**Kick-off: three-axis linear stage for loading test chambers**

Our test-equipment customers load small parts by hand into chambers stacked in rows and columns. They want a bench-mounted three-axis linear stage that carries a gripper from chamber to chamber. We expect to build 200 a year. It is a mid-priced product: cost matters, but not ahead of reliable running.

**Travel and speed**
- Along the row: 500 mm at 400 mm/s.
- Up: 900 mm at 140 mm/s.
- Sideways, into the chambers: 350 mm at 800 mm/s.
- Payload, gripper included: 2 kg, anywhere in that travel.
- The gripper returns to a taught point within 0.1 mm.

**The chambers**
- Their windows lie in one plane, 200 mm to the side of the stage's centre line. Each is 100 mm wide and 150 mm high, and the gripper needs 80 mm of that height.
- The gripper's axis must get 250 mm past the window plane.
- Between chambers, everything must be back out of the windows.

**Space and mass**
- With all moving parts at their extremes: 1,100 mm along the row, 1,300 mm across (counting the reach into the chambers) and 1,600 mm high.
- No more than 60 kg, so that two people with a hoist can place it.

**Interfaces**
- The bench takes M6 screws from below, in two rows 100 mm apart. The stage's centre line lies midway between them.
- The gripper hangs from three M5 screws on a 38 mm circle, placed by two 4 mm pins on the same circle. It needs a 24 V signal connection nearby.
- Controller and power electronics stand in a separate cabinet on 230 V AC. Cables must unplug at the stage.

**Use**
- Two shifts a day in a dry, fairly clean room.
- If power fails, the load must not come down.

The designer's answer:

**What the windows ask for**

The gripper has to enter a window, and nothing may stay in it while the stage moves on. A fixed sideways beam with a travelling gripper carriage loses at once: to serve a point 450 mm from the centre line, it would always stand 250 mm inside the chambers. A telescopic arm would withdraw, but has two guides and two sets of play. I let the whole beam slide through a short carriage, with the gripper under its end.

The beam is 590 mm long: 120 mm of carriage, two 12 mm buffers and 446 mm of stroke. Limit switches 30 mm before each buffer leave 386 mm. The gripper's axis then runs from 128 to 514 mm from the centre line, and the beam's tip withdraws to 156 mm. The price is a tail that sweeps out on the other side and can hit someone, so the stage needs a fence whose door stays locked until all axes stand still and keeps the drives off while it is open. That need is still missed: the fence's outline depends on the chambers and the room, and the buyer has to say who builds it.

**Three modules stacked**

A ball screw module lies on the bench, a narrower one stands on its carriage, and the beam hangs on the column's carriage. I estimate 4 kg for that carriage and its plate, 3.2 kg for the beam and 20 kg for the column with its foot. With the payload the base's carriage bears about 29 kg and the column lifts 9.2 kg.

A toothed belt would drive the column faster, but a torn belt would drop the load directly. At 140 mm/s a screw is fast enough. Using screws on both axes also lets them share bearings and motor size.

**Base: thrust is easy, the hard stop is not**

The 20 mm screw has 10 mm lead, so 3,000 rpm gives 500 mm/s. A 400 W servo with 1.27 N m gives 1.27 × 2π / 0.010 × 0.85 = 680 N. Accelerating 29 kg at 2 m/s² takes 58 N.

The worst case, as long as the limit switches work, is a limit stop with the lift raised. At peak current I estimate 6 mm to stop from full speed, which is 0.5² / (2 × 0.006) = 21 m/s². That would put 29 × 21 = 610 N about 0.8 m above the rails. With block centres 66 mm apart, each of two blocks would pull up with 610 × 0.8 / 0.066 / 2 = 3.7 kN. The blocks are of size 15 and bear that, but the pull falls on roughly one M4 rail screw. So the limit sensors switch at least 38 mm before the buffers, under a 43 mm long flag that covers them right up to the buffer, and the drive brakes over 30 mm at every stop, the stop button's too: 0.5² / (2 × 0.030) = 4.2 m/s², or 0.7 kN per block. That pull on a rail screw needs a test. A run onto the buffer after a power failure is still unsolved: even with its 7 mm squeezed flat, 0.5² / (2 × 0.007) = 18 m/s² puts 3.1 kN on each block. Before release the base needs longer buffers, or a drive that brakes on stored energy when the power goes. The column carries the same flag.

**Column: whip sets the speed**

The column screw has 5 mm lead. At 160 mm/s it turns at 1,920 rpm; I put the whip limit near 2,100 rpm, still to be tested. Rated thrust is 1,360 N against 90 N of weight. The weight asks 90 × 0.005 / 2π = 0.07 N m of the motor's 1.3 N m power-off brake.

Full sideways reach gives 9.81 × (2 × 0.544 + 3.2 × 0.223) = 18 N m, or 18 / 0.066 / 2 = 136 N per guide block. The column stands on a 14 mm foot plate and is bolted and dowelled to a 15 mm upright with two gussets.

**Where the screw motors go**

Motors in line with the screws would make the stage about 1,100 mm long, all that we have, and about 1,550 mm high. I fold one back beside the base and one behind the column, each 105 mm from its screw, with a 1:1 belt on 18-tooth pulleys. The brake therefore acts through a belt, and if that tears the lift runs down, so the column's motor must go in line with its screw on a keyed jaw coupling. The coupling, a housing for it on the bearing block, and the cap, cover and cables round the motor have still to be worked out. The model that follows has neither this drive nor the fence nor the gripper's signal cord, and all three hold up its release.

Each screw has two matched angular-contact bearings at the drive end. At the other end its journal slides in a 6002 as the parts warm.

**A light beam that carries its own drive**

Two hardened 6 mm rods crimped into the aluminium beam weigh 0.26 kg. A solid 15 × 12.5 mm rail of that length would weigh 0.87 kg. Four grooved rollers run on the rods, and two sit on eccentric bushes that take out the play. At full reach the most loaded roller carries about 330 N, to be checked against its rating.

The belt's ends are clamped in the carriage, and a gearmotor on the beam's tail pulls the beam along it. One turn is 16 × 5 = 80 mm, so 1,000 mm/s needs 750 rpm, or 4,500 rpm before the 6:1 gear. Rated thrust is 0.70 × 2π / 0.080 × 0.85 = 47 N; beam and payload need 5.2 × 5 = 26 N at 5 m/s², and the motor's own rotor about 20 N more. That nearly uses up the rated thrust before friction, but speeding up is brief, and peak thrust is 141 N.

**Processes for 200 a year**

The two module profiles, their covers and the beam have constant sections and are extruded in 6063-T6. Rail seats are then milled. Plates, carriages and bearing blocks are milled from 6061-T6, since a few hundred of each would not repay casting tools. Chain trays and brackets are laser-cut and bent from stainless steel 304. Bushes, arm shafts and bearing spacers are turned from stainless steel 303.

Motors, screws, rails, rollers, bearings, belts, drag chains and sensors are bought.

**Cords to the beam**

The base's drag chain carries four cables: power and encoder for the column motor, one hybrid cable for the arm motor, and signals. The column's chain carries the last two. A spiral cord to the gearmotor is so far the only lead on the beam, because the arm's sensors sit under its carriage. Every axis has a home and two limit sensors. The lift's junction box keeps a free socket for the gripper. Cabinet cables plug into two connectors and a junction box on the base.

**Assembly and service**

Rails, guide blocks and carriage go on first, then the screw in its floating bearing. The fixed bearings, belt drive and covers follow. Foot, column and arm are built at the bench and placed on dowels. The arm's pulleys slide out of their housings with shaft and bearings as one unit. Before the column's side belt is slackened, or its in-line motor taken off, the lift must rest on its lower buffer.

**Check against the brief**

- Travel: met. Between limit switches there are about 520, 970 and 386 mm, for the 500, 900 and 350 mm asked.
- Speed: met by the drives' ratings, at 500, 160 and 1,000 mm/s against 400, 140 and 800; whip of the column's screw to be tested, though 140 mm/s needs only 1,680 rpm.
- Payload of 2 kg: met for thrust on all axes; roller rating to be checked, and the base's run onto its buffer to be solved.
- Return within 0.1 mm: to be tested. The column is an open channel and soft in twist, so the tip needs time to settle after a base move.
- Windows: met. The gripper's axis gets 314 mm past the plane, and the tip stops 44 mm short of it when withdrawn. The end housing is 46 mm high and about 57 mm wide; with the gripper's 80 mm it takes 126 of the 150 mm height. Withdrawn, the gripper has 72 mm from its axis to the plane.
- Space: met as drawn, at about 1,000 of 1,100 mm along, 1,160 of 1,300 mm across and 1,415 of 1,600 mm high. The height is that of the column's chain with the lift up; the in-line motor raises it to about 1,550 mm, to be checked against the 1,600 mm once its coupling is chosen.
- Mass: met by estimate. The modules add up to 44 kg; with every fitting it may come to 50 kg of the 60 allowed.
- Bench screws, gripper's mounting face and unplugging cables: met. Two slots 100 mm apart take M6 nuts, and the end housing has three M5 threads and two 4 mm pin holes on a 38 mm circle.
- Signal connection near the gripper: missed. The free socket is on the lift, up to 650 mm from the gripper's axis, and no cord takes its signals along the beam. A second spiral cord must be added, to the beam's tail, with a lead along the beam to the gripper. How it hangs clear of the first cord over the whole stroke, and where its clamps and the gripper's socket sit, has still to be worked out.
- Load held without power: missed until the column's motor sits in line. The brake holds the screw only while the side belt is whole.
- Two shifts a day: life to be tested. The modules have open side slots and the beam has no cover, so wipers and sealed bearings must keep dust out.
- Cost: not costed. Prices for 200 a year, with the in-line drive, have to be gathered before release.

The arm's margin at its limits is thin: I estimate 27 mm of its 30 mm to stop at peak current. It has no brake, so after a power failure it coasts onto its buffers. Its drive must therefore be held to the 800 mm/s asked, which takes at most 27 × 0.8 = 22 mm, and the buffers have still to be worked out for that blow.

design.py (build123d, millimetres) builds the pieces and their assembly, and ends with product, the parts list, where each made piece names the folder of its shop programs. Its other words: bodies: what moves as one, the first standing still; joins: how the copies of a body hold; joints: a tree, each at 0 in the pose drawn; stops: copies that meet at the end of a range; couples: gears, screws, belts and cables; cables: drawn only; order: each copy with the way it comes from, and how far; show: about six seconds of the product at work; stands: false if it is held, hung or bolted down; mounted: what a wall, door or bench holds; yearly: how many are made in a year; spec: the ratings, loads, sizes and flows of such a product; drives: what moves each axis; tools: tool points with their payload; unit: two parts of one bought reducer or screw. Part 1 of 4:

FILE: design.py
"""Three-axis linear module stage: a ball screw base, a ball screw column and a sliding belt arm.

The pieces of both screw modules lie with x across, y along the travel and z up from the mounting face.
The arm's pieces lie with x along the beam, y from the beam's front to its carriage and z up.
"""
import cmath
import math
from collections import namedtuple

from build123d import *

# ---------------------------------------------------------------- sizes
# ISO metric screws, by thread size. All that turn or shake, the pulleys' set screws too, get medium threadlocker.
PITCH = {3: 0.5, 4: 0.7, 5: 0.8, 6: 1, 16: 1.5}  # M16 is the cable gland's fine thread
CLEARANCE = {3: 3.4, 4: 4.5, 5: 5.5, 6: 6.6}
COUNTERBORE = {3: 6, 4: 7.5, 5: 9.5, 6: 11}
CAP_HEAD = {3: (5.5, 2.5), 4: (7, 3), 5: (8.5, 4), 6: (10, 5)}  # ISO 4762: head, key
BUTTON_HEAD = {3: (5.7, 1.65, 2), 4: (7.6, 2.2, 2.5), 5: (9.5, 2.75, 3), 6: (10.5, 3.3, 4)}  # ISO 7380: head, height, key
COUNTERSUNK_HEAD = 6.72  # ISO 10642 M3
HEX_NUT = {4: (7, 3.2), 5: (8, 4.7)}  # ISO 4032: flats, height
DOWEL_TIGHT, DOWEL_SLIP, DOWEL_SLOT, SEAT_TIGHT = -0.02, 0.02, 1, -0.02
LEAD_IN = 0.5

# Size 15 low profile guides, EGR15U rail and EGH15CA block
RAIL_W, RAIL_H, RAIL_PITCH, RAIL_END_MIN, RAIL_GRIP = 15, 12.5, 60, 8, 7.2
RAIL_GAP, SHOULDER_H = 2, 2.5
BLOCK_W, BLOCK_H, BLOCK_L, BLOCK_LIFT, BLOCK_HOLES, BLOCK_SPAN = 34, 24, 57, 4.5, 26, 66
BLOCK_NIPPLE_D, BLOCK_NIPPLE_L, BLOCK_NIPPLE_Z = 5.5, 3, 18.5

# 20 mm ball screws with DIN 69051 nuts, and their bearings
SCREW_D, JOURNAL_D, DRIVE_END_D, SCREW_HOLE = 20, 15, 12, 24
NUT_D, NUT_L, NUT_FLANGE_D, NUT_FLANGE_T, NUT_FLATS, NUT_PCD = 36, 41, 58, 10, 44, 47
NUT_PLAY = 0.4  # the nut finds the screw's line before its flange is tightened
BEARING_D, BEARING_W, INNER_RING_D, BALL_GAP = 32, 9, 20.4, 0.1  # 6002 and 7002
FIXED_T, FIXED_SEAT, FLOATING_T, FLOATING_SEAT, FLOAT = 30, 22, 20, 13, 0.5
SPACER_T, SLEEVE_L, SPACER_D, LOCK_NUT_T, LOCK_NUT_AF = 2, 8, 20, 8, 22
RETAINER_W, RETAINER_T, RETAINER_R, RETAINER_HOLES, RETAINER_GAP, SPIGOT_H = 40, 5, 5, 30, 0.4, 2
BUFFER_D, BUFFER_BORE, BUFFER_L, BUFFER_SUNK = 34, 22, 10, 3
BUFFER_PROUD = BUFFER_L - BUFFER_SUNK
CARRIAGE_L = 130

# Folded-back drives: 60 mm servo face, HTD 5M pulleys of 18 teeth
MOTOR_OFFSET, MOTOR_W, MOTOR_PILOT, MOTOR_PCD, MOTOR_SHAFT_D, MOTOR_SHAFT_L = 105, 60, 50, 70, 14, 30
MOTOR_L, MOTOR_FLANGE_T, BRAKE_L = 110, 6.5, 36
BELT_PITCH, BELT_W, BELT_BACK, BELT_CORD, GROOVE_D, GROOVE_DEPTH, TOOTH_TIP_R = 5, 15, 1.65, 0.57, 3.1, 2.16, 0.5
SIDE_TEETH, SIDE_FACE, SIDE_FLANGE_D, SIDE_FLANGE_T, SIDE_HUB_D, SIDE_HUB_L = 18, 17, 32, 1.5, 25, 7  # the 3.8 thick belt passes between flange and case
SIDE_BELT_AT, KEY_L = 26, 18
CASE_W, CASE_H, CASE_FLOOR, CASE_WALL, CASE_NOSE, CASE_TAIL, CASE_R, LID_T = 68, 45, 8, 4, 24, 146, 16, 2
CASE_WAIST, TENSION_TRAVEL = 44, 3
CASE_SCREWS = [(x, s * 24) for x in (26, 37) for s in (-1, 1)]
LID_SCREWS = [(0, -27), (0, 27), (60, -28), (60, 28), (141, 0)]

# Sensors and their slots
SLOT_MOUTH, SLOT_LIP, SLOT_W, SLOT_DEPTH, SLOT_NUT_T = 5, 1.5, 8.2, 4.5, 2.5
SENSOR_L, SENSOR_W, SENSOR_T, SENSOR_NOSE, SENSOR_SEAT = 28, 12, 7, 16, 4
SENSOR_GAP = 1.5  # from a sensor's broad face to its flag; it switches at 4
FLAG_W, FLAG_T, FLAG_RISE, FLAG_TOP, FLAG_HOLES, FLAG_AT, FLAG_SPACER_D = 18, 1.5, 33, 5, 9, 11, 6
FLAG_TAIL = 25  # the flag reaches this much further along the travel, so that the base has room to brake gently before its buffers
DOG_L, DOG_W, DOG_T, DOG_HOLES, DOG_LAP = 70, 12, 3, 50, 10
ARM_SENSOR_PITCH, ARM_SENSOR_AT = 40, -50  # home, left limit and right limit, from the carriage's middle
ARM_OVERRUN = ARM_SENSOR_PITCH - DOG_LAP  # from a limit to its buffer; the loaded beam stops from full speed in 27
SHELF_T, SHELF_BACK, NECK_W, NECK_T, NECK_SCREWS, NECK_END = 5, 21, 20, 4, (38, 51), 56

# Base module
BASE_W, BASE_WALL_H, BASE_WALL, BASE_H, BASE_AXIS = 135, 66, 8, 87, 47
BASE_RAIL_X, BASE_SEAT, BASE_FLOOR, BASE_TROUGH, BASE_SLOT_Z = 40, 37, 9, 30, 47
BASE_STROKE, BASE_LEAD, BASE_FLOATING_AT, BASE_CARRIAGE_AT = 600, 10, 60, 562
END_PLATE_T, END_BORE, END_HOLES = 15, 45, 54
COVER_T, COVER_RIBS, COVER_RIB_W, COVER_RIB_H, RIB_RELIEF_W = 2.5, (-16, -6, 6, 16), 3, 4, 39
BASE_COVER_FLAT, BASE_COVER_W, BASE_COVER_DROP, BASE_COVER_SCREWS = 88, 110, 7, 25
BASE_PLATE = [(BASE_W / 2, 0), (BASE_W / 2, 68), (56, 78), (43, BASE_H - COVER_T)]
BASE_END_SCREWS = [(s * x, z) for s in (-1, 1) for x, z in ((43.5, 15), (60, 27))]
BASE_END_DOWELS = [(s * 61.5, 14) for s in (-1, 1)]
BASE_FOOT_SLOT_X, BASE_FOOT_SLOT, NUT_ENTRY_L, NUT_ENTRY_W, NUT_ENTRY_AT = 50, (6.5, 10.5, 2.5, 8), 18, 12, 30  # for ISO 4032 M6 nuts
BASE_BLOCK_H, BASE_BLOCK_BELLY, BASE_BLOCK_NOSE, BASE_BLOCK_RELIEF, BASE_BLOCK_SCREW, BASE_BLOCK_DOWEL = 73, 25, 12, 39, 11, -3
BASE_BODY_W, BASE_BODY_TOP, BASE_BOSS_W, BASE_BOSS_Z = 116, 78, 44, 24  # carriage
BASE_WING_X, BASE_WING_TOP, BASE_WING_Z, WING_T, BASE_HEAD_SEAT = 63, 89, 68, 12, 7.5
BASE_WING_SCREWS, BASE_WING_DOWEL = (26, 55, 85, 114), 70
BASE_START = BASE_FLOATING_AT + FLOATING_T
BASE_STOP = BASE_START + BASE_STROKE + CARRIAGE_L + NUT_FLANGE_T + 2 * BUFFER_PROUD
BASE_JUNCTION_AT, BASE_CONNECTOR_AT, BASE_EARTH_AT = (480, 20), (620, 20), (665, 12)

# Column module
COLUMN_W, COLUMN_WALL_H, COLUMN_WALL, COLUMN_H, COLUMN_AXIS, COLUMN_L = 92, 72, 7, 90, 62.5, 1295
COLUMN_RAIL_X, COLUMN_SEAT, COLUMN_FLOOR, COLUMN_SLOT_Z = 20, 13, 8, 52
COLUMN_STROKE, COLUMN_LEAD, COLUMN_BACK_Y = 1020, 5, 611
CAP_T, CAP_DEPTH, CAP_GRIP = 12, 97, 31
CAP_EAR_L, CAP_EAR_T = 28, 9  # the cap's ears stand for the walls' last 28 mm, so that the profile fits the router
COLUMN_COVER_FLAT, COLUMN_COVER_W, COLUMN_COVER_DROP, COLUMN_COVER_SCREWS, COLUMN_COVER_SCREW_AT = 42, 71, 8.5, 22, 18
COLUMN_PLATE = [(COLUMN_W / 2, 0), (COLUMN_W / 2, COLUMN_WALL_H), (35.5, 79), (20, COLUMN_H - COVER_T)]
COLUMN_END_SCREWS = {4: [(-41, 8), (41, 8)], 3: [(-42, 64), (42, 64)]}  # by thread size
COLUMN_END_GRIP, BASE_END_GRIP, BASE_BLOCK_GRIP, COLUMN_BLOCK_GRIP = 7, 9, 15, 6.5
COLUMN_BLOCK_W, COLUMN_NOTCH_W, COLUMN_NOTCH_R = 70, 72, 4.2
COLUMN_TOE_L, COLUMN_TOE_TOP = 12, 33  # the bearing block's foot
COLUMN_BLOCK_SCREWS, COLUMN_BLOCK_DOWELS = ([(s * 16.5, y) for s in (-1, 1) for y in rows] for rows in ((-6, 21), (7.5,)))
COLUMN_END_DOWELS = [(s * 32, 7.5) for s in (-1, 1)]
COLUMN_BODY_W, COLUMN_BODY_TOP, COLUMN_BOSS_W, COLUMN_BOSS_TOP = 76, 79.5, 44, 84.5  # carriage
COLUMN_WING_X, COLUMN_WING_TOP, COLUMN_WING_Z, COLUMN_HEAD_SEAT = 43.5, 95, 73.5, 3.5
COLUMN_WING_SCREWS, COLUMN_WING_DOWEL = (50, 75, 100), 62.5
CABLE_CLAMP_X, CABLE_CLAMPS, COLUMN_EARTH_AT = -33, (340, 640, 940), (38, 1160)  # on the column's back
COLUMN_START = FLOATING_T
COLUMN_STOP = COLUMN_START + COLUMN_STROKE + CARRIAGE_L + NUT_FLANGE_T + 2 * BUFFER_PROUD
COLUMN_RAIL_STOP = COLUMN_STOP - COLUMN_TOE_L

# Column foot
FOOT_W, FOOT_T, UPRIGHT_H, UPRIGHT_T = 138, 14, 240, 15
GUSSET_X, GUSSET_T, GUSSET_L, GUSSET_H, GUSSET_TOE, GUSSET_TIP = 18, 12, 64, 210, 25, 22
GUSSET_BACK_SCREWS, GUSSET_FOOT_SCREWS = (62, 182), (19, 49)
MOUNT_X, MOUNT_SCREWS, MOUNT_DOWELS = 33, (37, 97, 157, 222), (67, 190)
UPRIGHT_SCREW_X, UPRIGHT_DOWEL_X = 24, 38
LEDGE_W, LEDGE_L, LEDGE_NOTCH_R, LEDGE_ROOT_R = 76, 18, 10, 8.2
FOOT_GRIP, BASE_BRACKET_SCREWS, BASE_BRACKET_SCREW_X = 7.5, (74, 94), -43
COLUMN_Z = BASE_WING_TOP + FOOT_T
UPRIGHT_AT = COLUMN_BACK_Y - BASE_CARRIAGE_AT

# Adapter plate and arm
ADAPTER_W, ADAPTER_H, ADAPTER_T, ADAPTER_GRIP = 150, 110, 25, 10
ADAPTER_AT = CARRIAGE_L - ADAPTER_H / 2
ADAPTER_SPARE_HOLES = [(s * 66.5, t * 36) for s in (-1, 1) for t in (-1, 1)]
ARM_DOWELS, LEAD_CLAMP_X = [(s * 53, 31) for s in (-1, 1)], -35
BEAM_L, BEAM_W, BEAM_D, BEAM_X, BEAM_CHANNEL, BEAM_FLOOR = 590, 45, 43.5, 8, 26, 34
BEAM_SLOT_Z, BEAM_SLOT_Y, BEAM_SLOT_DEPTH, BEAM_GROOVE_Y = 16, 14, 6, 23.5
BEAM_DOWELS = [(30.5, -15.5), (30.5, 15.5)]
BEAM_BOSS_W, BEAM_BOSS_Y, BEAM_BOSS_GRIP = 9, 8.5, 13  # for the housings' front screws
ROD_D, ROD_Y, ROD_Z, ROD_LIP, ROD_PRESS = 6, 38, 18.5, 19.8, 0.04
ARM_CAR_L, ARM_CAR_W, ARM_CAR_FRONT, ARM_CAR_BACK, ARM_CAR_GAP, ARM_CAR_WEB = 120, 98, 32, 58.5, 47, 45.5
ARM_SCREWS = [(s * x, t * 42) for s in (-1, 1) for x in (10.5, 48) for t in (-1, 1)]
ROLLER_COVER_T, ROLLER_X, ROLLER_Z = 4, 29, 32.5
ROLLER_D, ROLLER_W, ROLLER_BORE, ROLLER_HUB_D, ROLLER_HUB_W = 24, 11, 8, 12, 12  # LFR50/8-6
BUSH_HEAD_D, BUSH_HEAD, ECCENTRIC_HEAD, ECCENTRIC, BUSH_FLATS, BUSH_BORE = 11, 4.5, 8, 0.5, 9, 5.2
HOUSING_L, HOUSING_D, HOUSING_W, HOUSING_FLAT, HOUSING_NOSE, HOUSING_COVER_T = 53.5, 55, 46, 38, 20, 3
PULLEY_X, PULLEY_Y, ARM_TEETH, PULLEY_FACE, PULLEY_SHOULDER_D = 26, 29, 16, 17, 16
PULLEY_FLANGE_D, PULLEY_FLANGE_T, PULLEY_FLANGE_FLARE, PULLEY_FLANGE_BORE = 27.4, 1.5, 0.5, 12.06
ARM_BEARING_D, ARM_BEARING_BORE, ARM_BEARING_W, ARM_BEARING_Z, ARM_INNER_RING_D, ARM_BALL_TRACK_D = 28, 12, 8, 12, 17.1, 24  # 6001
HOUSING_PILOT, RING_GROOVE_D, RING_GROOVE_W, RING_T = 24, 29.4, 1.3, 1.2  # DIN 472 28
HOUSING_WINDOW, HOUSING_WINDOW_W, HOUSING_WINDOW_Y, HOUSING_GRIP = (13.5, 42), 20, 46, 6
BELT_SLOT_Y, BELT_SLOT_W, BELT_SLOT_H = (16.8, 41.2), 20, 5.6
HOUSING_COVER_SCREWS = [(9.5, -7.5), (9.5, 7.5), (33, -18), (33, 18)]
DRIVE_PCD, DRIVE_ANGLES, TOOL_DOWEL_ANGLES = 38, (0, 135, 225), (90, 270)
ARM_BUFFER_D, ARM_BUFFER_L, ARM_BUFFER_Y, ARM_BUFFER_Z = 10, 12, 49.5, 16.5
BELL_D, BELL_L, BELL_BORE, BELL_WEB, BELL_SHOULDER_R, BELL_GRIP = 68, 75, 56, 13, 5, 7.5
BELL_RIM_D, BELL_RIM_T, EAR_PCD, EAR_R, EAR_ROOT_R, EARS, EAR_ANGLE = 75, 6, 80, 5.5, 7, 8, 0
HEAD_D, HEAD_FROM, HEAD_END, HEAD_BORE_L, HEAD_SCREW_Z, HEAD_HOLE = 19, 21.5, 37.5, 17, 30, 20.5  # the drive shaft's hollow head
GEAR_D, GEAR_L, GEAR_PILOT, GEAR_PCD, GEAR_THREAD = 42, 59, 25, 35, 7  # 42 mm planetary gearmotor
GEAR_SHAFT_D, GEAR_SHAFT_L, GEAR_FLAT, GEAR_RATIO = 8, 20, 1, 6
MOTOR_PLATE_T, MOTOR_PLATE_PCD, MOTOR_PLATE_GRIP, MOTOR_PLATE_ANGLE, MOTOR_PLATE_FLOAT = 5, 49, 2.5, 67.5, 0.2
GLAND_D, GLAND_L, GLAND_Z, GLAND_FLAT_W, GLAND_SEAT = 16, 25, -50, 24, 32
CLAMP_L, CLAMP_W, CLAMP_TOP_W, CLAMP_TOP, CLAMP_STEP, JAW_Y, TENSION_Y = 30, 25, 29, 52, 44.5, 35, 47.5
ANCHOR_L, ANCHOR_SCREWS, ANCHOR_GRIP, DRAW_AT, JACK_AT, JACK_THREAD = 16, (-9.5, 9.5), 3, -3, 4, 10
TENSION_GAP = 2.5  # it can be set from 0 to 5, a whole tooth of the belt
JAW_SCREWS = [(s * 10, t * 10) for s in (-1, 1) for t in (-1, 1)]
ARM_Y = COLUMN_BACK_Y - COLUMN_WING_TOP - ADAPTER_T - ARM_CAR_BACK
ARM_Z = COLUMN_Z + COLUMN_START + BUFFER_PROUD + ADAPTER_AT
ARM_STROKE = BEAM_L - ARM_CAR_L - 2 * ARM_BUFFER_L
ARM_PULLEY_R = ARM_TEETH * BELT_PITCH / math.tau - BELT_CORD
SIDE_PULLEY_R = SIDE_TEETH * BELT_PITCH / math.tau - BELT_CORD
BELT_Y = PULLEY_Y + ARM_PULLEY_R

# Drag chains, trays and brackets
CHAIN_WALL, CHAIN_BAR, CHAIN_PIN_D, CHAIN_PLAY = 7, 3, 6, 0.25
CHAIN_END_L, CHAIN_STUD_AT, CHAIN_STUDS = 50, 40, 18
TIE_AT, TIE_W, TIE_T, TONGUE_T, CABLE_ROOM = 26, 4.8, 1.1, 2, 8
TRAY_T, TRAY_HOLE, BRACKET_T = 1.5, 5, 3
BASE_TRAY_Y, BASE_TRAY_L, BASE_TRAY_W, BASE_TRAY_INNER, BASE_TRAY_OUTER = 8, 872, 57, 32, 20
BASE_TRAY_SCREWS, BASE_TRAY_SCREW_Z = (42, 292, 542, 792), 25
BASE_CHAIN_X, BASE_CHAIN_FROM, BASE_CHAIN_TO, BASE_CHAIN_H, BASE_CHAIN_R, TRAY_CONNECTOR_Y = -97, 83, 689, 30, 75, 26.5
BASE_BRACKET_Y, BASE_BRACKET_L, BASE_BRACKET_X, BASE_BRACKET_TIP = 627, 38, -54, -120
COLUMN_TRAY_Z, COLUMN_TRAY_Y, COLUMN_TRAY_W, COLUMN_TRAY_FRONT, COLUMN_TRAY_REAR = 185, 551, 76, 19, 29
COLUMN_TRAY_L = COLUMN_Z + COLUMN_L + CAP_T - COLUMN_TRAY_Z
COLUMN_TRAY_SCREWS, COLUMN_TRAY_SCREW_Y, TRAY_SLOT = (115, 380, 645, 910, 1175), 567, (12, 17, 11, 5)
COLUMN_CHAIN_Y, COLUMN_CHAIN_FROM, COLUMN_CHAIN_TO, COLUMN_CHAIN_H = 599, 259, 252, 38
ARM_BRACKET_TOP, ARM_BRACKET_H, ARM_BRACKET_WEB_Y, ARM_BRACKET_TIP, ARM_BRACKET_L = 241, 55, 514, -193, 112
ARM_BRACKET_SCREWS, ARM_BRACKET_SCREW_Y = (197, 221), 497

# Plugs, sockets and clamps. Sockets are IEC 61076-2 M8 and M12, set apart for plugs 10 and 15 across.
SOCKET_DEPTH, SOCKET_KEY, PLUG_L, ANGLED_PLUG_H = 8, 1.5, 25, 9
CONNECTOR_L, CONNECTOR_BACK, CONNECTOR_FLANGE_L, CONNECTOR_FLANGE_T, CONNECTOR_HOLES = 12, 6.5, 11, 3, 26
Connector = namedtuple("Connector", "width height sockets")
TRAY_PLUGS = Connector(48, 31, [(-16.5, 9), (-5.5, 22), (5.5, 9), (16.5, 22)])
MOTOR_PLUGS, CORD_PLUG = Connector(36, 20, [(9, 10), (-9, 10)]), Connector(36, 20, [(0, 10)])
JUNCTION_L, JUNCTION_W, JUNCTION_H, JUNCTION_HOLES = 60, 32, 18, 50
JUNCTION_SOCKETS = [(-14, 9.5, 8), (0, 9.5, 8), (14, 9.5, 8), (-9.5, -6.5, 12), (9.5, -6.5, 12)]
FOOT_JUNCTION_X, FOOT_JUNCTION_Y, LIFT_JUNCTION_X, LIFT_JUNCTION_Z = 41, 99, -135, 204
CORD_D, CORD_Z, CORD_CONNECTOR_Y, CORD_CLAMP_Y, CORD_CLAMP_H, CORD_CLAMP_OFFSET = 7, 206, 618, 548, 18, 7
CABLE_CLAMP_W, CABLE_CLAMP_L, CABLE_CLAMP_H, CLAMPED_CABLES, LUG_T, LUG_L, LOCK_WASHER_T = 25, 12, 10, ((-7, 8), (6, 6)), 0.8, 13, 0.5

# A chain's pins are x + iy in its own plane. Its first links are `resting`: they never leave the tray.
# Both are R75 chains with pivoting end brackets; the column's bows out a little wider. Their cables lie `bundle` wide.
Chain = namedtuple("Chain", "name width height pitch radius links resting lean bundle start end")
BASE_CHAIN = Chain("Base", 46, BASE_CHAIN_H, 28, BASE_CHAIN_R, 37, 16, 0, 29,
                   complex(BASE_CHAIN_FROM, TRAY_T + BASE_CHAIN_H / 2), complex(BASE_CHAIN_TO, TRAY_T + BASE_CHAIN_H / 2 + 2 * BASE_CHAIN_R))
COLUMN_CHAIN = Chain("Column", 48, COLUMN_CHAIN_H, 26, 80, 52, 20, 1, 13,
                     complex(COLUMN_CHAIN_FROM, COLUMN_W / 2 + TRAY_T + COLUMN_CHAIN_H / 2), complex(COLUMN_CHAIN_TO, COLUMN_CHAIN_H / 2 - ARM_BRACKET_TIP))

RIGHT, LEFT, FAR, NEAR, UP, DOWN = (1, 0, 0), (-1, 0, 0), (0, 1, 0), (0, -1, 0), (0, 0, 1), (0, 0, -1)
SIDES = (-1, 1)
STANDING, HANGING = (Align.CENTER, Align.CENTER, Align.MIN), (Align.CENTER, Align.CENTER, Align.MAX)


# ---------------------------------------------------------------- features
def facing(points, out):
    """A place at each point, with its z axis pointing out of the face."""
    return [Plane(p, z_dir=out).location for p in points]


def drilled(points, out, d, depth):
    with Locations(*facing(points, out)):
        Cylinder(d / 2, depth, align=HANGING, mode=Mode.SUBTRACT)


def tapped(points, out, size, depth, through=False):
    drilled(points, out, size, depth)
    if not through:
        drilled(points, out, size - PITCH[size], depth + 2 * PITCH[size])


def counterbored(points, out, size, thickness, grip):
    """Holes for cap screws whose heads bear on `grip` of the thickness."""
    drilled(points, out, CLEARANCE[size], thickness)
    drilled(points, out, COUNTERBORE[size], thickness - grip)


def seat(points, out, d, depth):
    """Bores with a lead-in chamfer, for bearings, pilots and dowels."""
    drilled(points, out, d, depth)
    with Locations(*facing(points, out)):
        Cone(d / 2, d / 2 + LEAD_IN, LEAD_IN, align=HANGING, mode=Mode.SUBTRACT)


def dowel_holes(points, out, d, depth):
    seat(points, out, d, depth)
    pilot = round(d) - 0.2
    drilled(points, out, pilot, depth + 0.5)
    with Locations(*[at * Pos(0, 0, -depth - 0.5) for at in facing(points, out)]):
        Cone(0, pilot / 2, 0.3 * pilot, align=HANGING, mode=Mode.SUBTRACT)


def dowel_slots(points, out, along, size, depth):
    """Slots that hold their dowels across the direction `along` only."""
    for at in points:
        with BuildSketch(Plane(at, x_dir=along, z_dir=out)) as slot:
            SlotCenterToCenter(DOWEL_SLOT, size + DOWEL_SLIP)
        extrude(slot.sketch, amount=depth, dir=-Vector(out), mode=Mode.SUBTRACT)


def dowel_seats(points, out, size, depth):
    """A hole for the first dowel and a slot for the second, which takes up the error in their distance."""
    first, second = points
    dowel_holes([first], out, size + DOWEL_SLIP, depth)
    dowel_slots([second], out, Vector(second) - Vector(first), size, depth)


def square(side):
    return [(s * side / 2, t * side / 2) for s in SIDES for t in SIDES]


def polar(diameter, angles):
    return [(diameter / 2 * math.cos(math.radians(a)), diameter / 2 * math.sin(math.radians(a))) for a in angles]


def symmetric(half):
    """A whole outline from its right half, which runs from the bottom to the top."""
    return half + [(-x, z) for x, z in reversed(half)]


def side_slot(x, z, mouth=SLOT_MOUTH, width=SLOT_W, depth=SLOT_DEPTH):
    """The outline of a T-slot in the face at x, from the bottom to the top."""
    low = [(x, -mouth / 2), (x - SLOT_LIP, -mouth / 2), (x - SLOT_LIP, -width / 2), (x - depth, -width / 2)]
    return [(u, z + v) for u, v in low] + [(u, z - v) for u, v in reversed(low)]


def bottom_slot(x, mouth, width, lip, depth):
    left = [(-mouth / 2, 0), (-mouth / 2, lip), (-width / 2, lip), (-width / 2, depth)]
    return [(x + u, v) for u, v in left] + [(x - u, v) for u, v in reversed(left)]


def section(plane, outline, voids=()):
    with BuildSketch(plane) as sketch:
        Polygon(*outline, align=None)
        for void in voids:
            Polygon(*void, align=None, mode=Mode.SUBTRACT)
    return sketch.sketch


def turned(profile):
    """A solid about z from its (radius, z) outline."""
    revolve(section(Plane.XZ, profile), Axis.Z)


def folded(plane, corners, thickness):
    """The section of a bent sheet about its middle line, with an inside radius of one thickness."""
    with BuildSketch(plane) as sketch:
        with BuildLine():
            FilletPolyline(*corners, radius=1.5 * thickness)
            offset(amount=thickness / 2, side=Side.BOTH, kind=Kind.ARC)
        make_face()
        for end, before in ((corners[0], corners[1]), (corners[-1], corners[-2])):
            with Locations(Location(end, math.degrees(math.atan2(end[1] - before[1], end[0] - before[0])))):
                Rectangle(thickness, 2 * thickness, align=(Align.MIN, Align.CENTER), mode=Mode.SUBTRACT)
    return sketch.sketch


def rail_length(start, stop):
    return stop - start - 2 * RAIL_GAP


def rail_holes(start, stop):
    pitches = (rail_length(start, stop) - 2 * RAIL_END_MIN) // RAIL_PITCH
    return [(start + stop) / 2 + (k - pitches / 2) * RAIL_PITCH for k in range(pitches + 1)]


def block_places(rail_x):
    return [(s * rail_x, CARRIAGE_L / 2 + t * BLOCK_SPAN / 2) for s in SIDES for t in SIDES]


def block_screws(rail_x):
    return [(x + u, y + v) for x, y in block_places(rail_x) for u, v in square(BLOCK_HOLES)]


NUT_SCREWS = polar(NUT_PCD, (45, 135, 225, 315))
MOTOR_SCREWS = polar(MOTOR_PCD, (45, 135, 225, 315))
DRIVE_SCREWS = polar(DRIVE_PCD, DRIVE_ANGLES)
GEAR_SCREWS = polar(GEAR_PCD, (45, 135, 225, 315))
MOTOR_PLATE_SCREWS = polar(MOTOR_PLATE_PCD, [MOTOR_PLATE_ANGLE + 90 * k for k in range(4)])


def floating_seat(axis):
    """A 6002 is pressed into the near face, and the screw slides in it as it warms; the buffer sits in the far one."""
    drilled([(0, 0, axis)], NEAR, SCREW_HOLE, FLOATING_T)
    seat([(0, 0, axis)], NEAR, BEARING_D + SEAT_TIGHT, FLOATING_SEAT)
    drilled([(0, FLOATING_T, axis)], FAR, BUFFER_D + 0.2, BUFFER_SUNK)


def fixed_seat(axis):
    """The 7002 pair and its cover go in from the far face; the buffer sits in the near one."""
    drilled([(0, 0, axis)], NEAR, SCREW_HOLE, FIXED_T)
    drilled([(0, 0, axis)], NEAR, BUFFER_D + 0.2, BUFFER_SUNK)
    seat([(0, FIXED_T, axis)], FAR, BEARING_D, FIXED_SEAT)
    tapped([(x, FIXED_T, axis + z) for x, z in square(RETAINER_HOLES)], FAR, 4, 9)


def nut_seat(axis):
    drilled([(0, 0, axis)], NEAR, SCREW_HOLE, CARRIAGE_L)
    seat([(0, CARRIAGE_L, axis)], FAR, NUT_D + NUT_PLAY, NUT_L + 1)
    tapped([(x, CARRIAGE_L, axis + z) for x, z in NUT_SCREWS], FAR, 6, 11.5)


def wing_holes(x, top, screws, dowel, slot_z):
    tapped([(s * x, y, top) for s in SIDES for y in screws], UP, 6, 14)
    dowel_holes([(s * x, dowel, top) for s in SIDES], UP, 6 + DOWEL_TIGHT, 8)
    tapped([(x + WING_T / 2, FLAG_AT + s * FLAG_HOLES / 2, slot_z + FLAG_RISE) for s in SIDES], RIGHT, 3, 7.5)


def cover_section(flat, width, top, drop):
    edge = top - drop + COVER_T
    half = [(flat / 2 - 0.5, top - COVER_T), (width / 2 - COVER_T, edge - 1.7), (width / 2 - COVER_T, top - drop),
            (width / 2, top - drop), (width / 2, edge), (flat / 2, top)]
    return symmetric(half)


# ---------------------------------------------------------------- base
def base_section(stock=0.0):
    """Outline and voids of the base extrusion; `stock` is left on the rail seats and their shoulders."""
    side, shoulder, inner = BASE_W / 2, BASE_RAIL_X + RAIL_W / 2 - stock, BASE_W / 2 - BASE_WALL
    half = [*bottom_slot(BASE_FOOT_SLOT_X, *BASE_FOOT_SLOT), (side - 1, 0), (side, 1), *side_slot(side, BASE_SLOT_Z),
            (side, BASE_WALL_H - 1), (side - 1, BASE_WALL_H), (inner + 1, BASE_WALL_H), (inner, BASE_WALL_H - 1),
            (inner, BASE_SEAT + SHOULDER_H), (shoulder, BASE_SEAT + SHOULDER_H), (shoulder, BASE_SEAT + stock),
            (BASE_TROUGH, BASE_SEAT + stock), (BASE_TROUGH, 27), (37, 22), (37, 12), (34, BASE_FLOOR)]
    return symmetric(half), [[(s * x, z) for x, z in ((49, 14), (55, 14), (55, 32), (46, 32), (46, 23), (49, 20))] for s in SIDES]


NUT_ENTRIES = [(s * BASE_FOOT_SLOT_X, y) for s in SIDES for y in (NUT_ENTRY_AT, BASE_STOP - END_PLATE_T - NUT_ENTRY_AT)]


def make_base_profile():
    length = BASE_STOP - END_PLATE_T
    with BuildPart() as p:
        extrude(section(Plane.XZ, *base_section()), amount=length, dir=FAR)
        with BuildSketch():  # the mounting nuts drop into the bottom slots here
            with Locations(*NUT_ENTRIES):
                SlotOverall(NUT_ENTRY_L, NUT_ENTRY_W, rotation=90)
        extrude(amount=BASE_FOOT_SLOT[-1], mode=Mode.SUBTRACT)
        tapped([(s * BASE_RAIL_X, y - END_PLATE_T, BASE_SEAT) for s in SIDES for y in rail_holes(BASE_START, BASE_STOP)], UP, 4, 8)
        tapped([(s * BASE_RAIL_X, BASE_FLOATING_AT + BASE_BLOCK_SCREW - END_PLATE_T, BASE_SEAT) for s in SIDES], UP, 6, 11.5)
        dowel_holes([(s * BASE_RAIL_X, BASE_FLOATING_AT + BASE_BLOCK_DOWEL - END_PLATE_T, BASE_SEAT) for s in SIDES], UP, 6 + DOWEL_TIGHT, 8)
        tapped([(x, 0, z) for x, z in BASE_END_SCREWS], NEAR, 5, 13)
        tapped([(x, length, z) for x, z in BASE_END_SCREWS], FAR, 5, 13)
        dowel_holes([(x, length, z) for x, z in BASE_END_DOWELS], FAR, 5 + DOWEL_TIGHT, 7)
        tapped([(-BASE_W / 2, BASE_TRAY_Y + y - END_PLATE_T, BASE_TRAY_SCREW_Z) for y in BASE_TRAY_SCREWS], LEFT, 4, 7.5)
        y, z = BASE_JUNCTION_AT
        tapped([(BASE_W / 2, y - END_PLATE_T + s * JUNCTION_HOLES / 2, z) for s in SIDES], RIGHT, 4, 8.5)
        y, z = BASE_CONNECTOR_AT
        tapped([(BASE_W / 2, y - END_PLATE_T, z + s * CONNECTOR_HOLES / 2) for s in SIDES], RIGHT, 4, 7.2)
        y, z = BASE_EARTH_AT
        tapped([(BASE_W / 2, y - END_PLATE_T, z)], RIGHT, 4, 8.5)
    return p.part


def base_cover_section():
    under = BASE_H - COVER_T
    ribs = [(x + u * COVER_RIB_W / 2, under - v * COVER_RIB_H) for x in COVER_RIBS for u, v in ((-1, 0), (-1, 1), (1, 1), (1, 0))]
    return ribs + cover_section(BASE_COVER_FLAT, BASE_COVER_W, BASE_H, BASE_COVER_DROP)


BASE_COVER_L = BASE_STOP + FIXED_T
BASE_COVER_HOLES = [(s * BASE_COVER_SCREWS / 2, y) for s in SIDES for y in (END_PLATE_T / 2, BASE_STOP + FIXED_T / 2)]
RIB_RELIEFS = [(0, END_PLATE_T + 1), (BASE_STOP - 1, BASE_COVER_L)]


def make_base_cover():
    """With its screws out, it lifts over the end plate and slides from under the foot, for greasing."""
    with BuildPart() as p:
        extrude(section(Plane.XZ, base_cover_section()), amount=BASE_COVER_L, dir=FAR)
        for y0, y1 in RIB_RELIEFS:  # the ribs stop short of both plates
            with Locations((0, (y0 + y1) / 2, BASE_H - COVER_T)):
                Box(RIB_RELIEF_W, y1 - y0, COVER_RIB_H, align=HANGING, mode=Mode.SUBTRACT)
        drilled([(x, y, BASE_H) for x, y in BASE_COVER_HOLES], UP, CLEARANCE[4], COVER_T)
    return p.part


def make_end_plate():
    with BuildPart() as p:
        extrude(section(Plane.XZ, symmetric(BASE_PLATE)), amount=END_PLATE_T, dir=FAR)
        seat([(0, 0, BASE_AXIS)], NEAR, END_BORE, END_PLATE_T)
        tapped([(x, 0, BASE_AXIS + z) for x, z in square(END_HOLES)], NEAR, 5, END_PLATE_T, through=True)
        counterbored([(x, 0, z) for x, z in BASE_END_SCREWS], NEAR, 5, END_PLATE_T, BASE_END_GRIP)
        tapped([(s * BASE_COVER_SCREWS / 2, END_PLATE_T / 2, BASE_H - COVER_T) for s in SIDES], UP, 4, 7)
    return p.part


def make_drive_plate():
    """Closes the base's far end and holds the fixed bearings"""
    with BuildPart() as p:
        extrude(section(Plane.XZ, symmetric(BASE_PLATE)), amount=FIXED_T, dir=FAR)
        fixed_seat(BASE_AXIS)
        counterbored([(x, FIXED_T, z) for x, z in BASE_END_SCREWS], FAR, 5, FIXED_T, BASE_END_GRIP)
        dowel_seats([(x, 0, z) for x, z in BASE_END_DOWELS], NEAR, 5, 8)
        tapped([(x, FIXED_T, BASE_AXIS + z) for x, z in CASE_SCREWS], FAR, 5, 10)
        tapped([(s * BASE_COVER_SCREWS / 2, FIXED_T / 2, BASE_H - COVER_T) for s in SIDES], UP, 4, 7)
    return p.part


def make_base_bearing_block():
    """Sits on the rail seats, between their shoulders. Two dowels take the blow on its buffer"""
    half = BASE_RAIL_X + RAIL_W / 2 - 0.05
    outline = [(20, BASE_BLOCK_BELLY), (BASE_TROUGH - 4, BASE_BLOCK_BELLY + 6), (BASE_TROUGH - 4, BASE_SEAT), (half, BASE_SEAT),
               (half, BASE_BLOCK_H - 1), (half - 1, BASE_BLOCK_H)]
    with BuildPart() as p:
        with BuildSketch(Plane.XZ.offset(BASE_BLOCK_NOSE)) as s:
            Polygon(*symmetric(outline), align=None)
            fillet([v for v in s.vertices() if abs(v.Y - BASE_SEAT) < 0.1 and abs(v.X) < BASE_TROUGH], 3.5)
        extrude(amount=BASE_BLOCK_NOSE + FLOATING_T, dir=FAR)
        drilled([(0, -BASE_BLOCK_NOSE, BASE_AXIS)], NEAR, BASE_BLOCK_RELIEF, BASE_BLOCK_NOSE)
        floating_seat(BASE_AXIS)
        counterbored([(s * BASE_RAIL_X, BASE_BLOCK_SCREW, BASE_BLOCK_H) for s in SIDES], UP, 6, BASE_BLOCK_H - BASE_SEAT, BASE_BLOCK_GRIP)
        dowel_slots([(s * BASE_RAIL_X, BASE_BLOCK_DOWEL, BASE_SEAT) for s in SIDES], DOWN, RIGHT, 6, 9)
    return p.part


def make_base_carriage():
    """Its wings rise through the slots beside the cover."""
    pad, inner, outer = BASE_SEAT + BLOCK_H, BASE_WING_X - WING_T / 2, BASE_WING_X + WING_T / 2
    half = [(BASE_BOSS_W / 2, BASE_BOSS_Z), (BASE_BOSS_W / 2, pad), (BASE_BODY_W / 2, pad), (BASE_BODY_W / 2, BASE_WING_Z),
            (outer, BASE_WING_Z), (outer, BASE_WING_TOP), (inner, BASE_WING_TOP), (inner, BASE_BODY_TOP)]
    with BuildPart() as p:
        extrude(section(Plane.XZ, symmetric(half)), amount=CARRIAGE_L, dir=FAR)
        nut_seat(BASE_AXIS)
        counterbored([(x, y, BASE_BODY_TOP) for x, y in block_screws(BASE_RAIL_X)], UP, 4, BASE_BODY_TOP - pad, BASE_HEAD_SEAT)
        wing_holes(BASE_WING_X, BASE_WING_TOP, BASE_WING_SCREWS, BASE_WING_DOWEL, BASE_SLOT_Z)
    return p.part


# ---------------------------------------------------------------- column
def column_section(stock=0.0):
    """Outline of the column extrusion; `stock` is left on the rail seats and their shoulders."""
    side, shoulder, inner = COLUMN_W / 2, COLUMN_RAIL_X + RAIL_W / 2 - stock, COLUMN_W / 2 - COLUMN_WALL
    half = [(side - 1, 0), (side, 1), *side_slot(side, COLUMN_SLOT_Z), (side, COLUMN_WALL_H - 1), (side - 1, COLUMN_WALL_H),
            (inner, COLUMN_WALL_H), (inner, COLUMN_SEAT + SHOULDER_H), (shoulder, COLUMN_SEAT + SHOULDER_H),
            (shoulder, COLUMN_SEAT + stock), (12, COLUMN_SEAT + stock), (9, COLUMN_FLOOR)]
    return symmetric(half)


def make_column_profile():
    length, notch = COLUMN_L - CAP_EAR_L - COLUMN_START, COLUMN_STOP + FIXED_T - COLUMN_START
    with BuildPart() as p:
        extrude(section(Plane.XZ, column_section()), amount=length, dir=FAR)
        with BuildSketch():  # the belt case leaves through the back
            with Locations((0, notch - 1)):
                RectangleRounded(COLUMN_NOTCH_W, 2 * (length - notch), COLUMN_NOTCH_R, align=(Align.CENTER, Align.MIN))
        extrude(amount=COLUMN_SEAT + SHOULDER_H, mode=Mode.SUBTRACT)
        tapped([(s * COLUMN_RAIL_X, y - COLUMN_START, COLUMN_SEAT) for s in SIDES for y in rail_holes(COLUMN_START, COLUMN_RAIL_STOP)], UP, 4, 8)
        counterbored([(x, COLUMN_STOP - COLUMN_START + y, 0) for x, y in COLUMN_BLOCK_SCREWS], DOWN, 6, COLUMN_SEAT, COLUMN_BLOCK_GRIP)
        dowel_slots([(x, COLUMN_STOP - COLUMN_START + y, 0) for x, y in COLUMN_BLOCK_DOWELS], DOWN, RIGHT, 6, COLUMN_SEAT)
        tapped([(s * MOUNT_X, y - COLUMN_START, 0) for s in SIDES for y in MOUNT_SCREWS], DOWN, 6, 11.5)
        dowel_holes([(MOUNT_X, y - COLUMN_START, 0) for y in MOUNT_DOWELS], DOWN, 6 + DOWEL_TIGHT, 8)
        dowel_holes([(x, 0, z) for x, z in COLUMN_END_DOWELS], NEAR, 5 + DOWEL_TIGHT, 7)
        tapped([(x, y - COLUMN_START, 0) for x, y in [COLUMN_EARTH_AT, *[(CABLE_CLAMP_X, y) for y in CABLE_CLAMPS]]], DOWN, 4, 8.5)
        for size, places in COLUMN_END_SCREWS.items():
            tapped([(x, 0, z) for x, z in places], NEAR, size, 10.5)
            tapped([(x, length, z) for x, z in places], FAR, size, 10.5)
        tapped([(-COLUMN_W / 2, COLUMN_TRAY_Z + y - COLUMN_Z - COLUMN_START, COLUMN_BACK_Y - COLUMN_TRAY_SCREW_Y) for y in COLUMN_TRAY_SCREWS],
               LEFT, 4, COLUMN_WALL, through=True)
    return p.part


COLUMN_COVER_HOLES = [(s * COLUMN_COVER_SCREWS / 2, y) for s in SIDES for y in (FLOATING_T / 2, COLUMN_STOP + COLUMN_COVER_SCREW_AT)]


def column_cover_section():
    return cover_section(COLUMN_COVER_FLAT, COLUMN_COVER_W, COLUMN_H, COLUMN_COVER_DROP)


def make_column_cover():
    with BuildPart() as p:
        extrude(section(Plane.XZ, column_cover_section()), amount=COLUMN_L, dir=FAR)
        drilled([(x, y, COLUMN_H) for x, y in COLUMN_COVER_HOLES], UP, CLEARANCE[4], COVER_T)
    return p.part


def make_column_cap():
    with BuildPart() as p:
        with BuildSketch(Plane.XZ):
            RectangleRounded(COLUMN_W, CAP_DEPTH, 1, align=(Align.CENTER, Align.MIN))
        extrude(amount=CAP_T, dir=FAR)
        with BuildSketch(Plane.XZ):
            with Locations(*[(s * (COLUMN_W - CAP_EAR_T) / 2, 0) for s in SIDES]):
                RectangleRounded(CAP_EAR_T, COLUMN_WALL_H, 1, align=(Align.CENTER, Align.MIN))
        extrude(amount=CAP_EAR_L, dir=NEAR)
        for size, places in COLUMN_END_SCREWS.items():
            counterbored([(x, CAP_T, z) for x, z in places], FAR, size, CAP_T + CAP_EAR_L, CAP_GRIP)
    return p.part


def make_column_bottom_plate():
    """Holds the floating bearing, and stands on the foot, which takes the blow on its buffer"""
    with BuildPart() as p:
        extrude(section(Plane.XZ, symmetric(COLUMN_PLATE)), amount=FLOATING_T, dir=FAR)
        floating_seat(COLUMN_AXIS)
        dowel_seats([(x, FLOATING_T, z) for x, z in COLUMN_END_DOWELS], FAR, 5, 8)
        for size, places in COLUMN_END_SCREWS.items():
            counterbored([(x, 0, z) for x, z in places], NEAR, size, FLOATING_T, COLUMN_END_GRIP)
        tapped([(s * COLUMN_COVER_SCREWS / 2, FLOATING_T / 2, COLUMN_H - COVER_T) for s in SIDES], UP, 4, 6.5)
    return p.part


def make_column_bearing_block():
    """Holds the fixed bearings and carries the cover. Two dowels take the thrust, and the screws in heel and toe its moment"""
    tenon, side = COLUMN_RAIL_X + RAIL_W / 2 - 0.05, COLUMN_BLOCK_W / 2
    half = [(tenon, COLUMN_SEAT), (tenon, COLUMN_SEAT + SHOULDER_H + 1), (side, COLUMN_SEAT + 18), (side, 78), COLUMN_PLATE[-1]]
    with BuildPart() as p:
        with BuildSketch(Plane.XZ.offset(COLUMN_TOE_L)) as s:
            Polygon(*symmetric(half), align=None)
            fillet([v for v in s.vertices() if abs(v.Y - half[1][1]) < 0.1], 9)
        extrude(amount=COLUMN_TOE_L + FIXED_T, dir=FAR)
        with Locations((0, 0, COLUMN_TOE_TOP)):
            Box(COLUMN_W, COLUMN_TOE_L, COLUMN_H, align=(Align.CENTER, Align.MAX, Align.MIN), mode=Mode.SUBTRACT)
        fixed_seat(COLUMN_AXIS)
        tapped([(y, FIXED_T, COLUMN_AXIS - x) for x, y in CASE_SCREWS], FAR, 5, 10)
        tapped([(x, y, COLUMN_SEAT) for x, y in COLUMN_BLOCK_SCREWS], DOWN, 6, 15)
        dowel_holes([(x, y, COLUMN_SEAT) for x, y in COLUMN_BLOCK_DOWELS], DOWN, 6 + DOWEL_TIGHT, 8)
        tapped([(s * COLUMN_COVER_SCREWS / 2, COLUMN_COVER_SCREW_AT, COLUMN_H - COVER_T) for s in SIDES], UP, 4, 6.5)
    return p.part


def make_column_carriage():
    pad, inner, outer = COLUMN_SEAT + BLOCK_H, COLUMN_WING_X - WING_T / 2, COLUMN_WING_X + WING_T / 2
    half = [(COLUMN_BODY_W / 2, pad), (COLUMN_BODY_W / 2, COLUMN_WING_Z), (outer, COLUMN_WING_Z), (outer, COLUMN_WING_TOP),
            (inner, COLUMN_WING_TOP), (inner, COLUMN_BODY_TOP), (COLUMN_BOSS_W / 2, COLUMN_BODY_TOP), (COLUMN_BOSS_W / 2, COLUMN_BOSS_TOP)]
    screws = block_screws(COLUMN_RAIL_X)
    with BuildPart() as p:
        extrude(section(Plane.XZ, symmetric(half)), amount=CARRIAGE_L, dir=FAR)
        nut_seat(COLUMN_AXIS)
        counterbored([(x, y, COLUMN_BOSS_TOP) for x, y in screws], UP, 4, COLUMN_BOSS_TOP - pad, COLUMN_HEAD_SEAT)
        wing_holes(COLUMN_WING_X, COLUMN_WING_TOP, COLUMN_WING_SCREWS, COLUMN_WING_DOWEL, COLUMN_SLOT_Z)
    return p.part


# ---------------------------------------------------------------- pieces of both screw drives
def make_bearing_cover():
    """Its spigot clamps the outer rings; its flange stands off the block, so that it does so with the narrowest bearings too."""
    with BuildPart() as p:
        with BuildSketch():
            RectangleRounded(RETAINER_W, RETAINER_W, RETAINER_R)
        extrude(amount=RETAINER_T)
        Cylinder(BEARING_D / 2 - 0.1, SPIGOT_H + RETAINER_GAP, align=HANGING)
        drilled([(0, 0, RETAINER_T)], UP, SCREW_HOLE + 2, RETAINER_T + SPIGOT_H + RETAINER_GAP)
        drilled([(x, y, RETAINER_T) for x, y in square(RETAINER_HOLES)], UP, CLEARANCE[4], RETAINER_T)
    return p.part


SPACER_BORE, OUTER_SPACER_D, OUTER_SPACER_BORE = JOURNAL_D + 0.1, BEARING_D - 0.2, SCREW_HOLE + 2


def make_spacer_ring():
    """Is ground together with its outer spacer, so that the matched bearings keep their preload."""
    return make_ring(SPACER_BORE, SPACER_D, SPACER_T)


def make_outer_spacer():
    return make_ring(OUTER_SPACER_BORE, OUTER_SPACER_D, SPACER_T)


def make_spacer_sleeve():
    return make_ring(SPACER_BORE, SPACER_D, SLEEVE_L)


def case_outline(plane):
    with BuildSketch(plane) as s:
        with Locations(((CASE_TAIL - CASE_NOSE) / 2, 0)):
            Rectangle(CASE_TAIL + CASE_NOSE, CASE_W)
        fillet(s.vertices().group_by(Axis.X)[0], CASE_R)
        fillet(s.vertices().group_by(Axis.X)[-1], 6)
    return s.sketch


def make_belt_case():
    """The screw's axis is z; the motor hangs under the floor, in slots that tension the belt."""
    window, room, waist = RETAINER_W + 1, CASE_W / 2 - CASE_WALL, CASE_WAIST / 2
    half = [(-window / 2, waist), (8, waist), (22, room), (50, room), (55, waist + 1), (65, waist + 1), (70, room), (MOTOR_OFFSET + 32, room)]
    with BuildPart() as p:
        extrude(case_outline(Plane.XY), amount=CASE_H)
        with BuildSketch(Plane.XY.offset(CASE_FLOOR)) as s:
            Polygon(*[(x, -y) for x, y in half], *reversed(half), align=None)
            fillet(s.vertices(), 6.2)
        extrude(amount=CASE_H, mode=Mode.SUBTRACT)
        with BuildSketch():
            RectangleRounded(window, window, 6.2)
            with Locations((MOTOR_OFFSET, 0)):
                SlotCenterToCenter(TENSION_TRAVEL, MOTOR_PILOT + 0.2)
                with Locations(*MOTOR_SCREWS):
                    SlotCenterToCenter(TENSION_TRAVEL, CLEARANCE[5])
        extrude(amount=CASE_FLOOR, mode=Mode.SUBTRACT)
        drilled([(x, y, CASE_FLOOR) for x, y in CASE_SCREWS], UP, CLEARANCE[5], CASE_FLOOR)
        tapped([(x, y, CASE_H) for x, y in LID_SCREWS], UP, 4, 8)
    return p.part


def make_case_lid():
    with BuildPart() as p:
        extrude(case_outline(Plane.XY), amount=LID_T)
        drilled([(x, y, LID_T) for x, y in LID_SCREWS], UP, CLEARANCE[4], LID_T)
    return p.part


def make_sensor_flag():
    """Stands off a carriage's wing on two spacers, and passes over the sensors' faces."""
    with BuildPart() as p:
        with BuildSketch():
            with Locations((FLAG_TAIL / 2, FLAG_TOP)):
                RectangleRounded(FLAG_W + FLAG_TAIL, FLAG_TOP + FLAG_RISE + SENSOR_W / 2, 2, align=(Align.CENTER, Align.MAX))
        extrude(amount=FLAG_T)
        drilled([(s * FLAG_HOLES / 2, 0, FLAG_T) for s in SIDES], UP, CLEARANCE[3], FLAG_T)
    return p.part

def make_limit_dog():
    """Sits on the slot under the beam, near each end, and passes over the arm's sensors."""
    holes = [(s * DOG_HOLES / 2, 0, DOG_T) for s in SIDES]
    with BuildPart() as p:
        with BuildSketch():
            RectangleRounded(DOG_L, DOG_W, 1)
        extrude(amount=DOG_T)
        drilled(holes, UP, CLEARANCE[3], DOG_T)
        with Locations(*holes):
            Cone(0, COUNTERSUNK_HEAD / 2, COUNTERSUNK_HEAD / 2, align=HANGING, mode=Mode.SUBTRACT)
    return p.part


SHELF_TOP = -BEAM_W / 2 - DOG_T - SENSOR_GAP - SENSOR_T
SHELF_L = 2 * ARM_SENSOR_PITCH + SENSOR_L
ARM_SENSOR_SPOTS = [ARM_SENSOR_AT + k * ARM_SENSOR_PITCH for k in range(3)]
ARM_DOGS = (ARM_SENSOR_SPOTS[1] + ARM_OVERRUN - (ARM_STROKE + DOG_L) / 2, ARM_SENSOR_SPOTS[2] - ARM_OVERRUN + (ARM_STROKE + DOG_L) / 2)


def make_sensor_bracket():
    """Lies under the arm's carriage and holds the arm's sensors on its shelf, so that no lead of theirs rides on the beam."""
    under, front = -ARM_CAR_W / 2, SHELF_BACK - NECK_T
    neck = [(front, under - NECK_T), (NECK_END, under - NECK_T), (NECK_END, under), (SHELF_BACK, under), (SHELF_BACK, SHELF_TOP), (front, SHELF_TOP)]
    with BuildPart() as p:
        with BuildSketch(Plane.XY.offset(SHELF_TOP)):
            with Locations((0, SHELF_BACK)):
                Rectangle(SHELF_L, SHELF_BACK - BEAM_SLOT_Y + SENSOR_W / 2, align=(Align.CENTER, Align.MAX))
        extrude(amount=-SHELF_T)
        extrude(section(Plane.YZ, neck), amount=NECK_W / 2, both=True)
        tapped([(x + SENSOR_NOSE, BEAM_SLOT_Y, SHELF_TOP) for x in ARM_SENSOR_SPOTS], UP, 3, SHELF_T, through=True)
        drilled([(0, y, under) for y in NECK_SCREWS], UP, CLEARANCE[4], NECK_T)
    return p.part


# ---------------------------------------------------------------- column foot and adapter
UPRIGHT_SCREWS = [(k * UPRIGHT_SCREW_X, UPRIGHT_AT + UPRIGHT_T / 2) for k in (-1, 0, 1)]
UPRIGHT_DOWELS = [(s * UPRIGHT_DOWEL_X, UPRIGHT_AT + UPRIGHT_T / 2) for s in SIDES]
GUSSET_SCREWS = [(s * GUSSET_X, UPRIGHT_AT + UPRIGHT_T + y) for s in SIDES for y in GUSSET_FOOT_SCREWS]


def make_foot_plate():
    """Its ledge reaches under the column's lower buffer, and is notched for the screw's end"""
    with BuildPart() as p:
        with BuildSketch() as s:
            RectangleRounded(FOOT_W, CARRIAGE_L, 2, align=(Align.CENTER, Align.MIN))
            RectangleRounded(LEDGE_W, 2 * LEDGE_L, 2)
            fillet([v for v in s.vertices() if abs(v.Y) < 0.1 and abs(v.X) < LEDGE_W / 2 + 0.1], LEDGE_ROOT_R)
            with Locations((0, UPRIGHT_AT - COLUMN_AXIS + LEDGE_NOTCH_R)):
                SlotOverall(4 * LEDGE_NOTCH_R, 2 * LEDGE_NOTCH_R, rotation=90, align=(Align.MAX, Align.CENTER), mode=Mode.SUBTRACT)
        extrude(amount=FOOT_T)
        drilled([(s * BASE_WING_X, y, FOOT_T) for s in SIDES for y in BASE_WING_SCREWS], UP, CLEARANCE[6], FOOT_T)
        dowel_seats([(s * BASE_WING_X, BASE_WING_DOWEL, 0) for s in SIDES], DOWN, 6, FOOT_T)
        counterbored([(x, y, 0) for x, y in UPRIGHT_SCREWS + GUSSET_SCREWS], DOWN, 6, FOOT_T, FOOT_GRIP)
        dowel_seats([(x, y, FOOT_T) for x, y in UPRIGHT_DOWELS], UP, 6, 9)
        tapped([(BASE_BRACKET_SCREW_X, y, FOOT_T) for y in BASE_BRACKET_SCREWS], UP, 5, FOOT_T, through=True)
        tapped([(FOOT_JUNCTION_X, FOOT_JUNCTION_Y + s * JUNCTION_HOLES / 2, FOOT_T) for s in SIDES], UP, 4, 8.5)
    return p.part


def make_upright():
    """The column stands on the foot and is bolted to this near face, where two dowels in upright slots hold it plumb"""
    with BuildPart() as p:
        with BuildSketch(Plane.XZ) as s:
            Rectangle(COLUMN_W, UPRIGHT_H, align=(Align.CENTER, Align.MIN))
            chamfer(s.vertices().group_by(Axis.Y)[-1], 5)
        extrude(amount=UPRIGHT_T, dir=FAR)
        drilled([(s * MOUNT_X, 0, z) for s in SIDES for z in MOUNT_SCREWS], NEAR, CLEARANCE[6], UPRIGHT_T)
        dowel_slots([(MOUNT_X, 0, z) for z in MOUNT_DOWELS], NEAR, UP, 6, 9)
        counterbored([(s * GUSSET_X, 0, z) for s in SIDES for z in GUSSET_BACK_SCREWS], NEAR, 6, UPRIGHT_T, FOOT_GRIP)
        tapped([(x, UPRIGHT_T / 2, 0) for x, _ in UPRIGHT_SCREWS], DOWN, 6, 14)
        dowel_holes([(x, UPRIGHT_T / 2, 0) for x, _ in UPRIGHT_DOWELS], DOWN, 6 + DOWEL_TIGHT, 8)
    return p.part


def make_gusset():
    outline = [(0, 0), (GUSSET_L, 0), (GUSSET_L, GUSSET_TOE), (GUSSET_TIP, GUSSET_H), (0, GUSSET_H)]
    with BuildPart() as p:
        extrude(section(Plane.YZ, outline), amount=GUSSET_T / 2, both=True)
        tapped([(0, 0, z) for z in GUSSET_BACK_SCREWS], NEAR, 6, 14)
        tapped([(0, y, 0) for y in GUSSET_FOOT_SCREWS], DOWN, 6, 14)
    return p.part


def make_adapter_plate():
    """Lies on the column carriage's wings; the arm's carriage is bolted to its top face."""
    with BuildPart() as p:
        with BuildSketch():
            RectangleRounded(ADAPTER_W, ADAPTER_H, 1)
        extrude(amount=ADAPTER_T)
        counterbored([(s * COLUMN_WING_X, y - ADAPTER_AT, ADAPTER_T) for s in SIDES for y in COLUMN_WING_SCREWS], UP, 6, ADAPTER_T, ADAPTER_GRIP)
        dowel_seats([(s * COLUMN_WING_X, COLUMN_WING_DOWEL - ADAPTER_AT, 0) for s in SIDES], DOWN, 6, 9)
        tapped([(x, y, ADAPTER_T) for x, y in ARM_SCREWS], UP, 5, 11)
        dowel_holes([(x, y, ADAPTER_T) for x, y in ARM_DOWELS], UP, 5 + DOWEL_TIGHT, 7)
        counterbored([(x, y, ADAPTER_T) for x, y in ADAPTER_SPARE_HOLES], UP, 5, ADAPTER_T, ADAPTER_T - 6)
        tapped([(LEAD_CLAMP_X, -ADAPTER_H / 2, ADAPTER_T / 2)], NEAR, 4, 7.5)
        height = COLUMN_BACK_Y - COLUMN_WING_TOP - ARM_BRACKET_SCREW_Y
        tapped([(-ADAPTER_W / 2, z - ARM_Z, height) for z in ARM_BRACKET_SCREWS], LEFT, 5, 10)
    return p.part


# ---------------------------------------------------------------- trays and brackets
def across(centre):
    return [centre + s * CHAIN_STUDS / 2 for s in SIDES]


BASE_TRAY_STUDS = [(x + BASE_W / 2, BASE_CHAIN_FROM - CHAIN_STUD_AT - BASE_TRAY_Y) for x in across(BASE_CHAIN_X)]
CONNECTOR_STUDS = [(BASE_CHAIN_X + BASE_W / 2 + s * CONNECTOR_HOLES / 2, TRAY_CONNECTOR_Y - BASE_TRAY_Y) for s in SIDES]
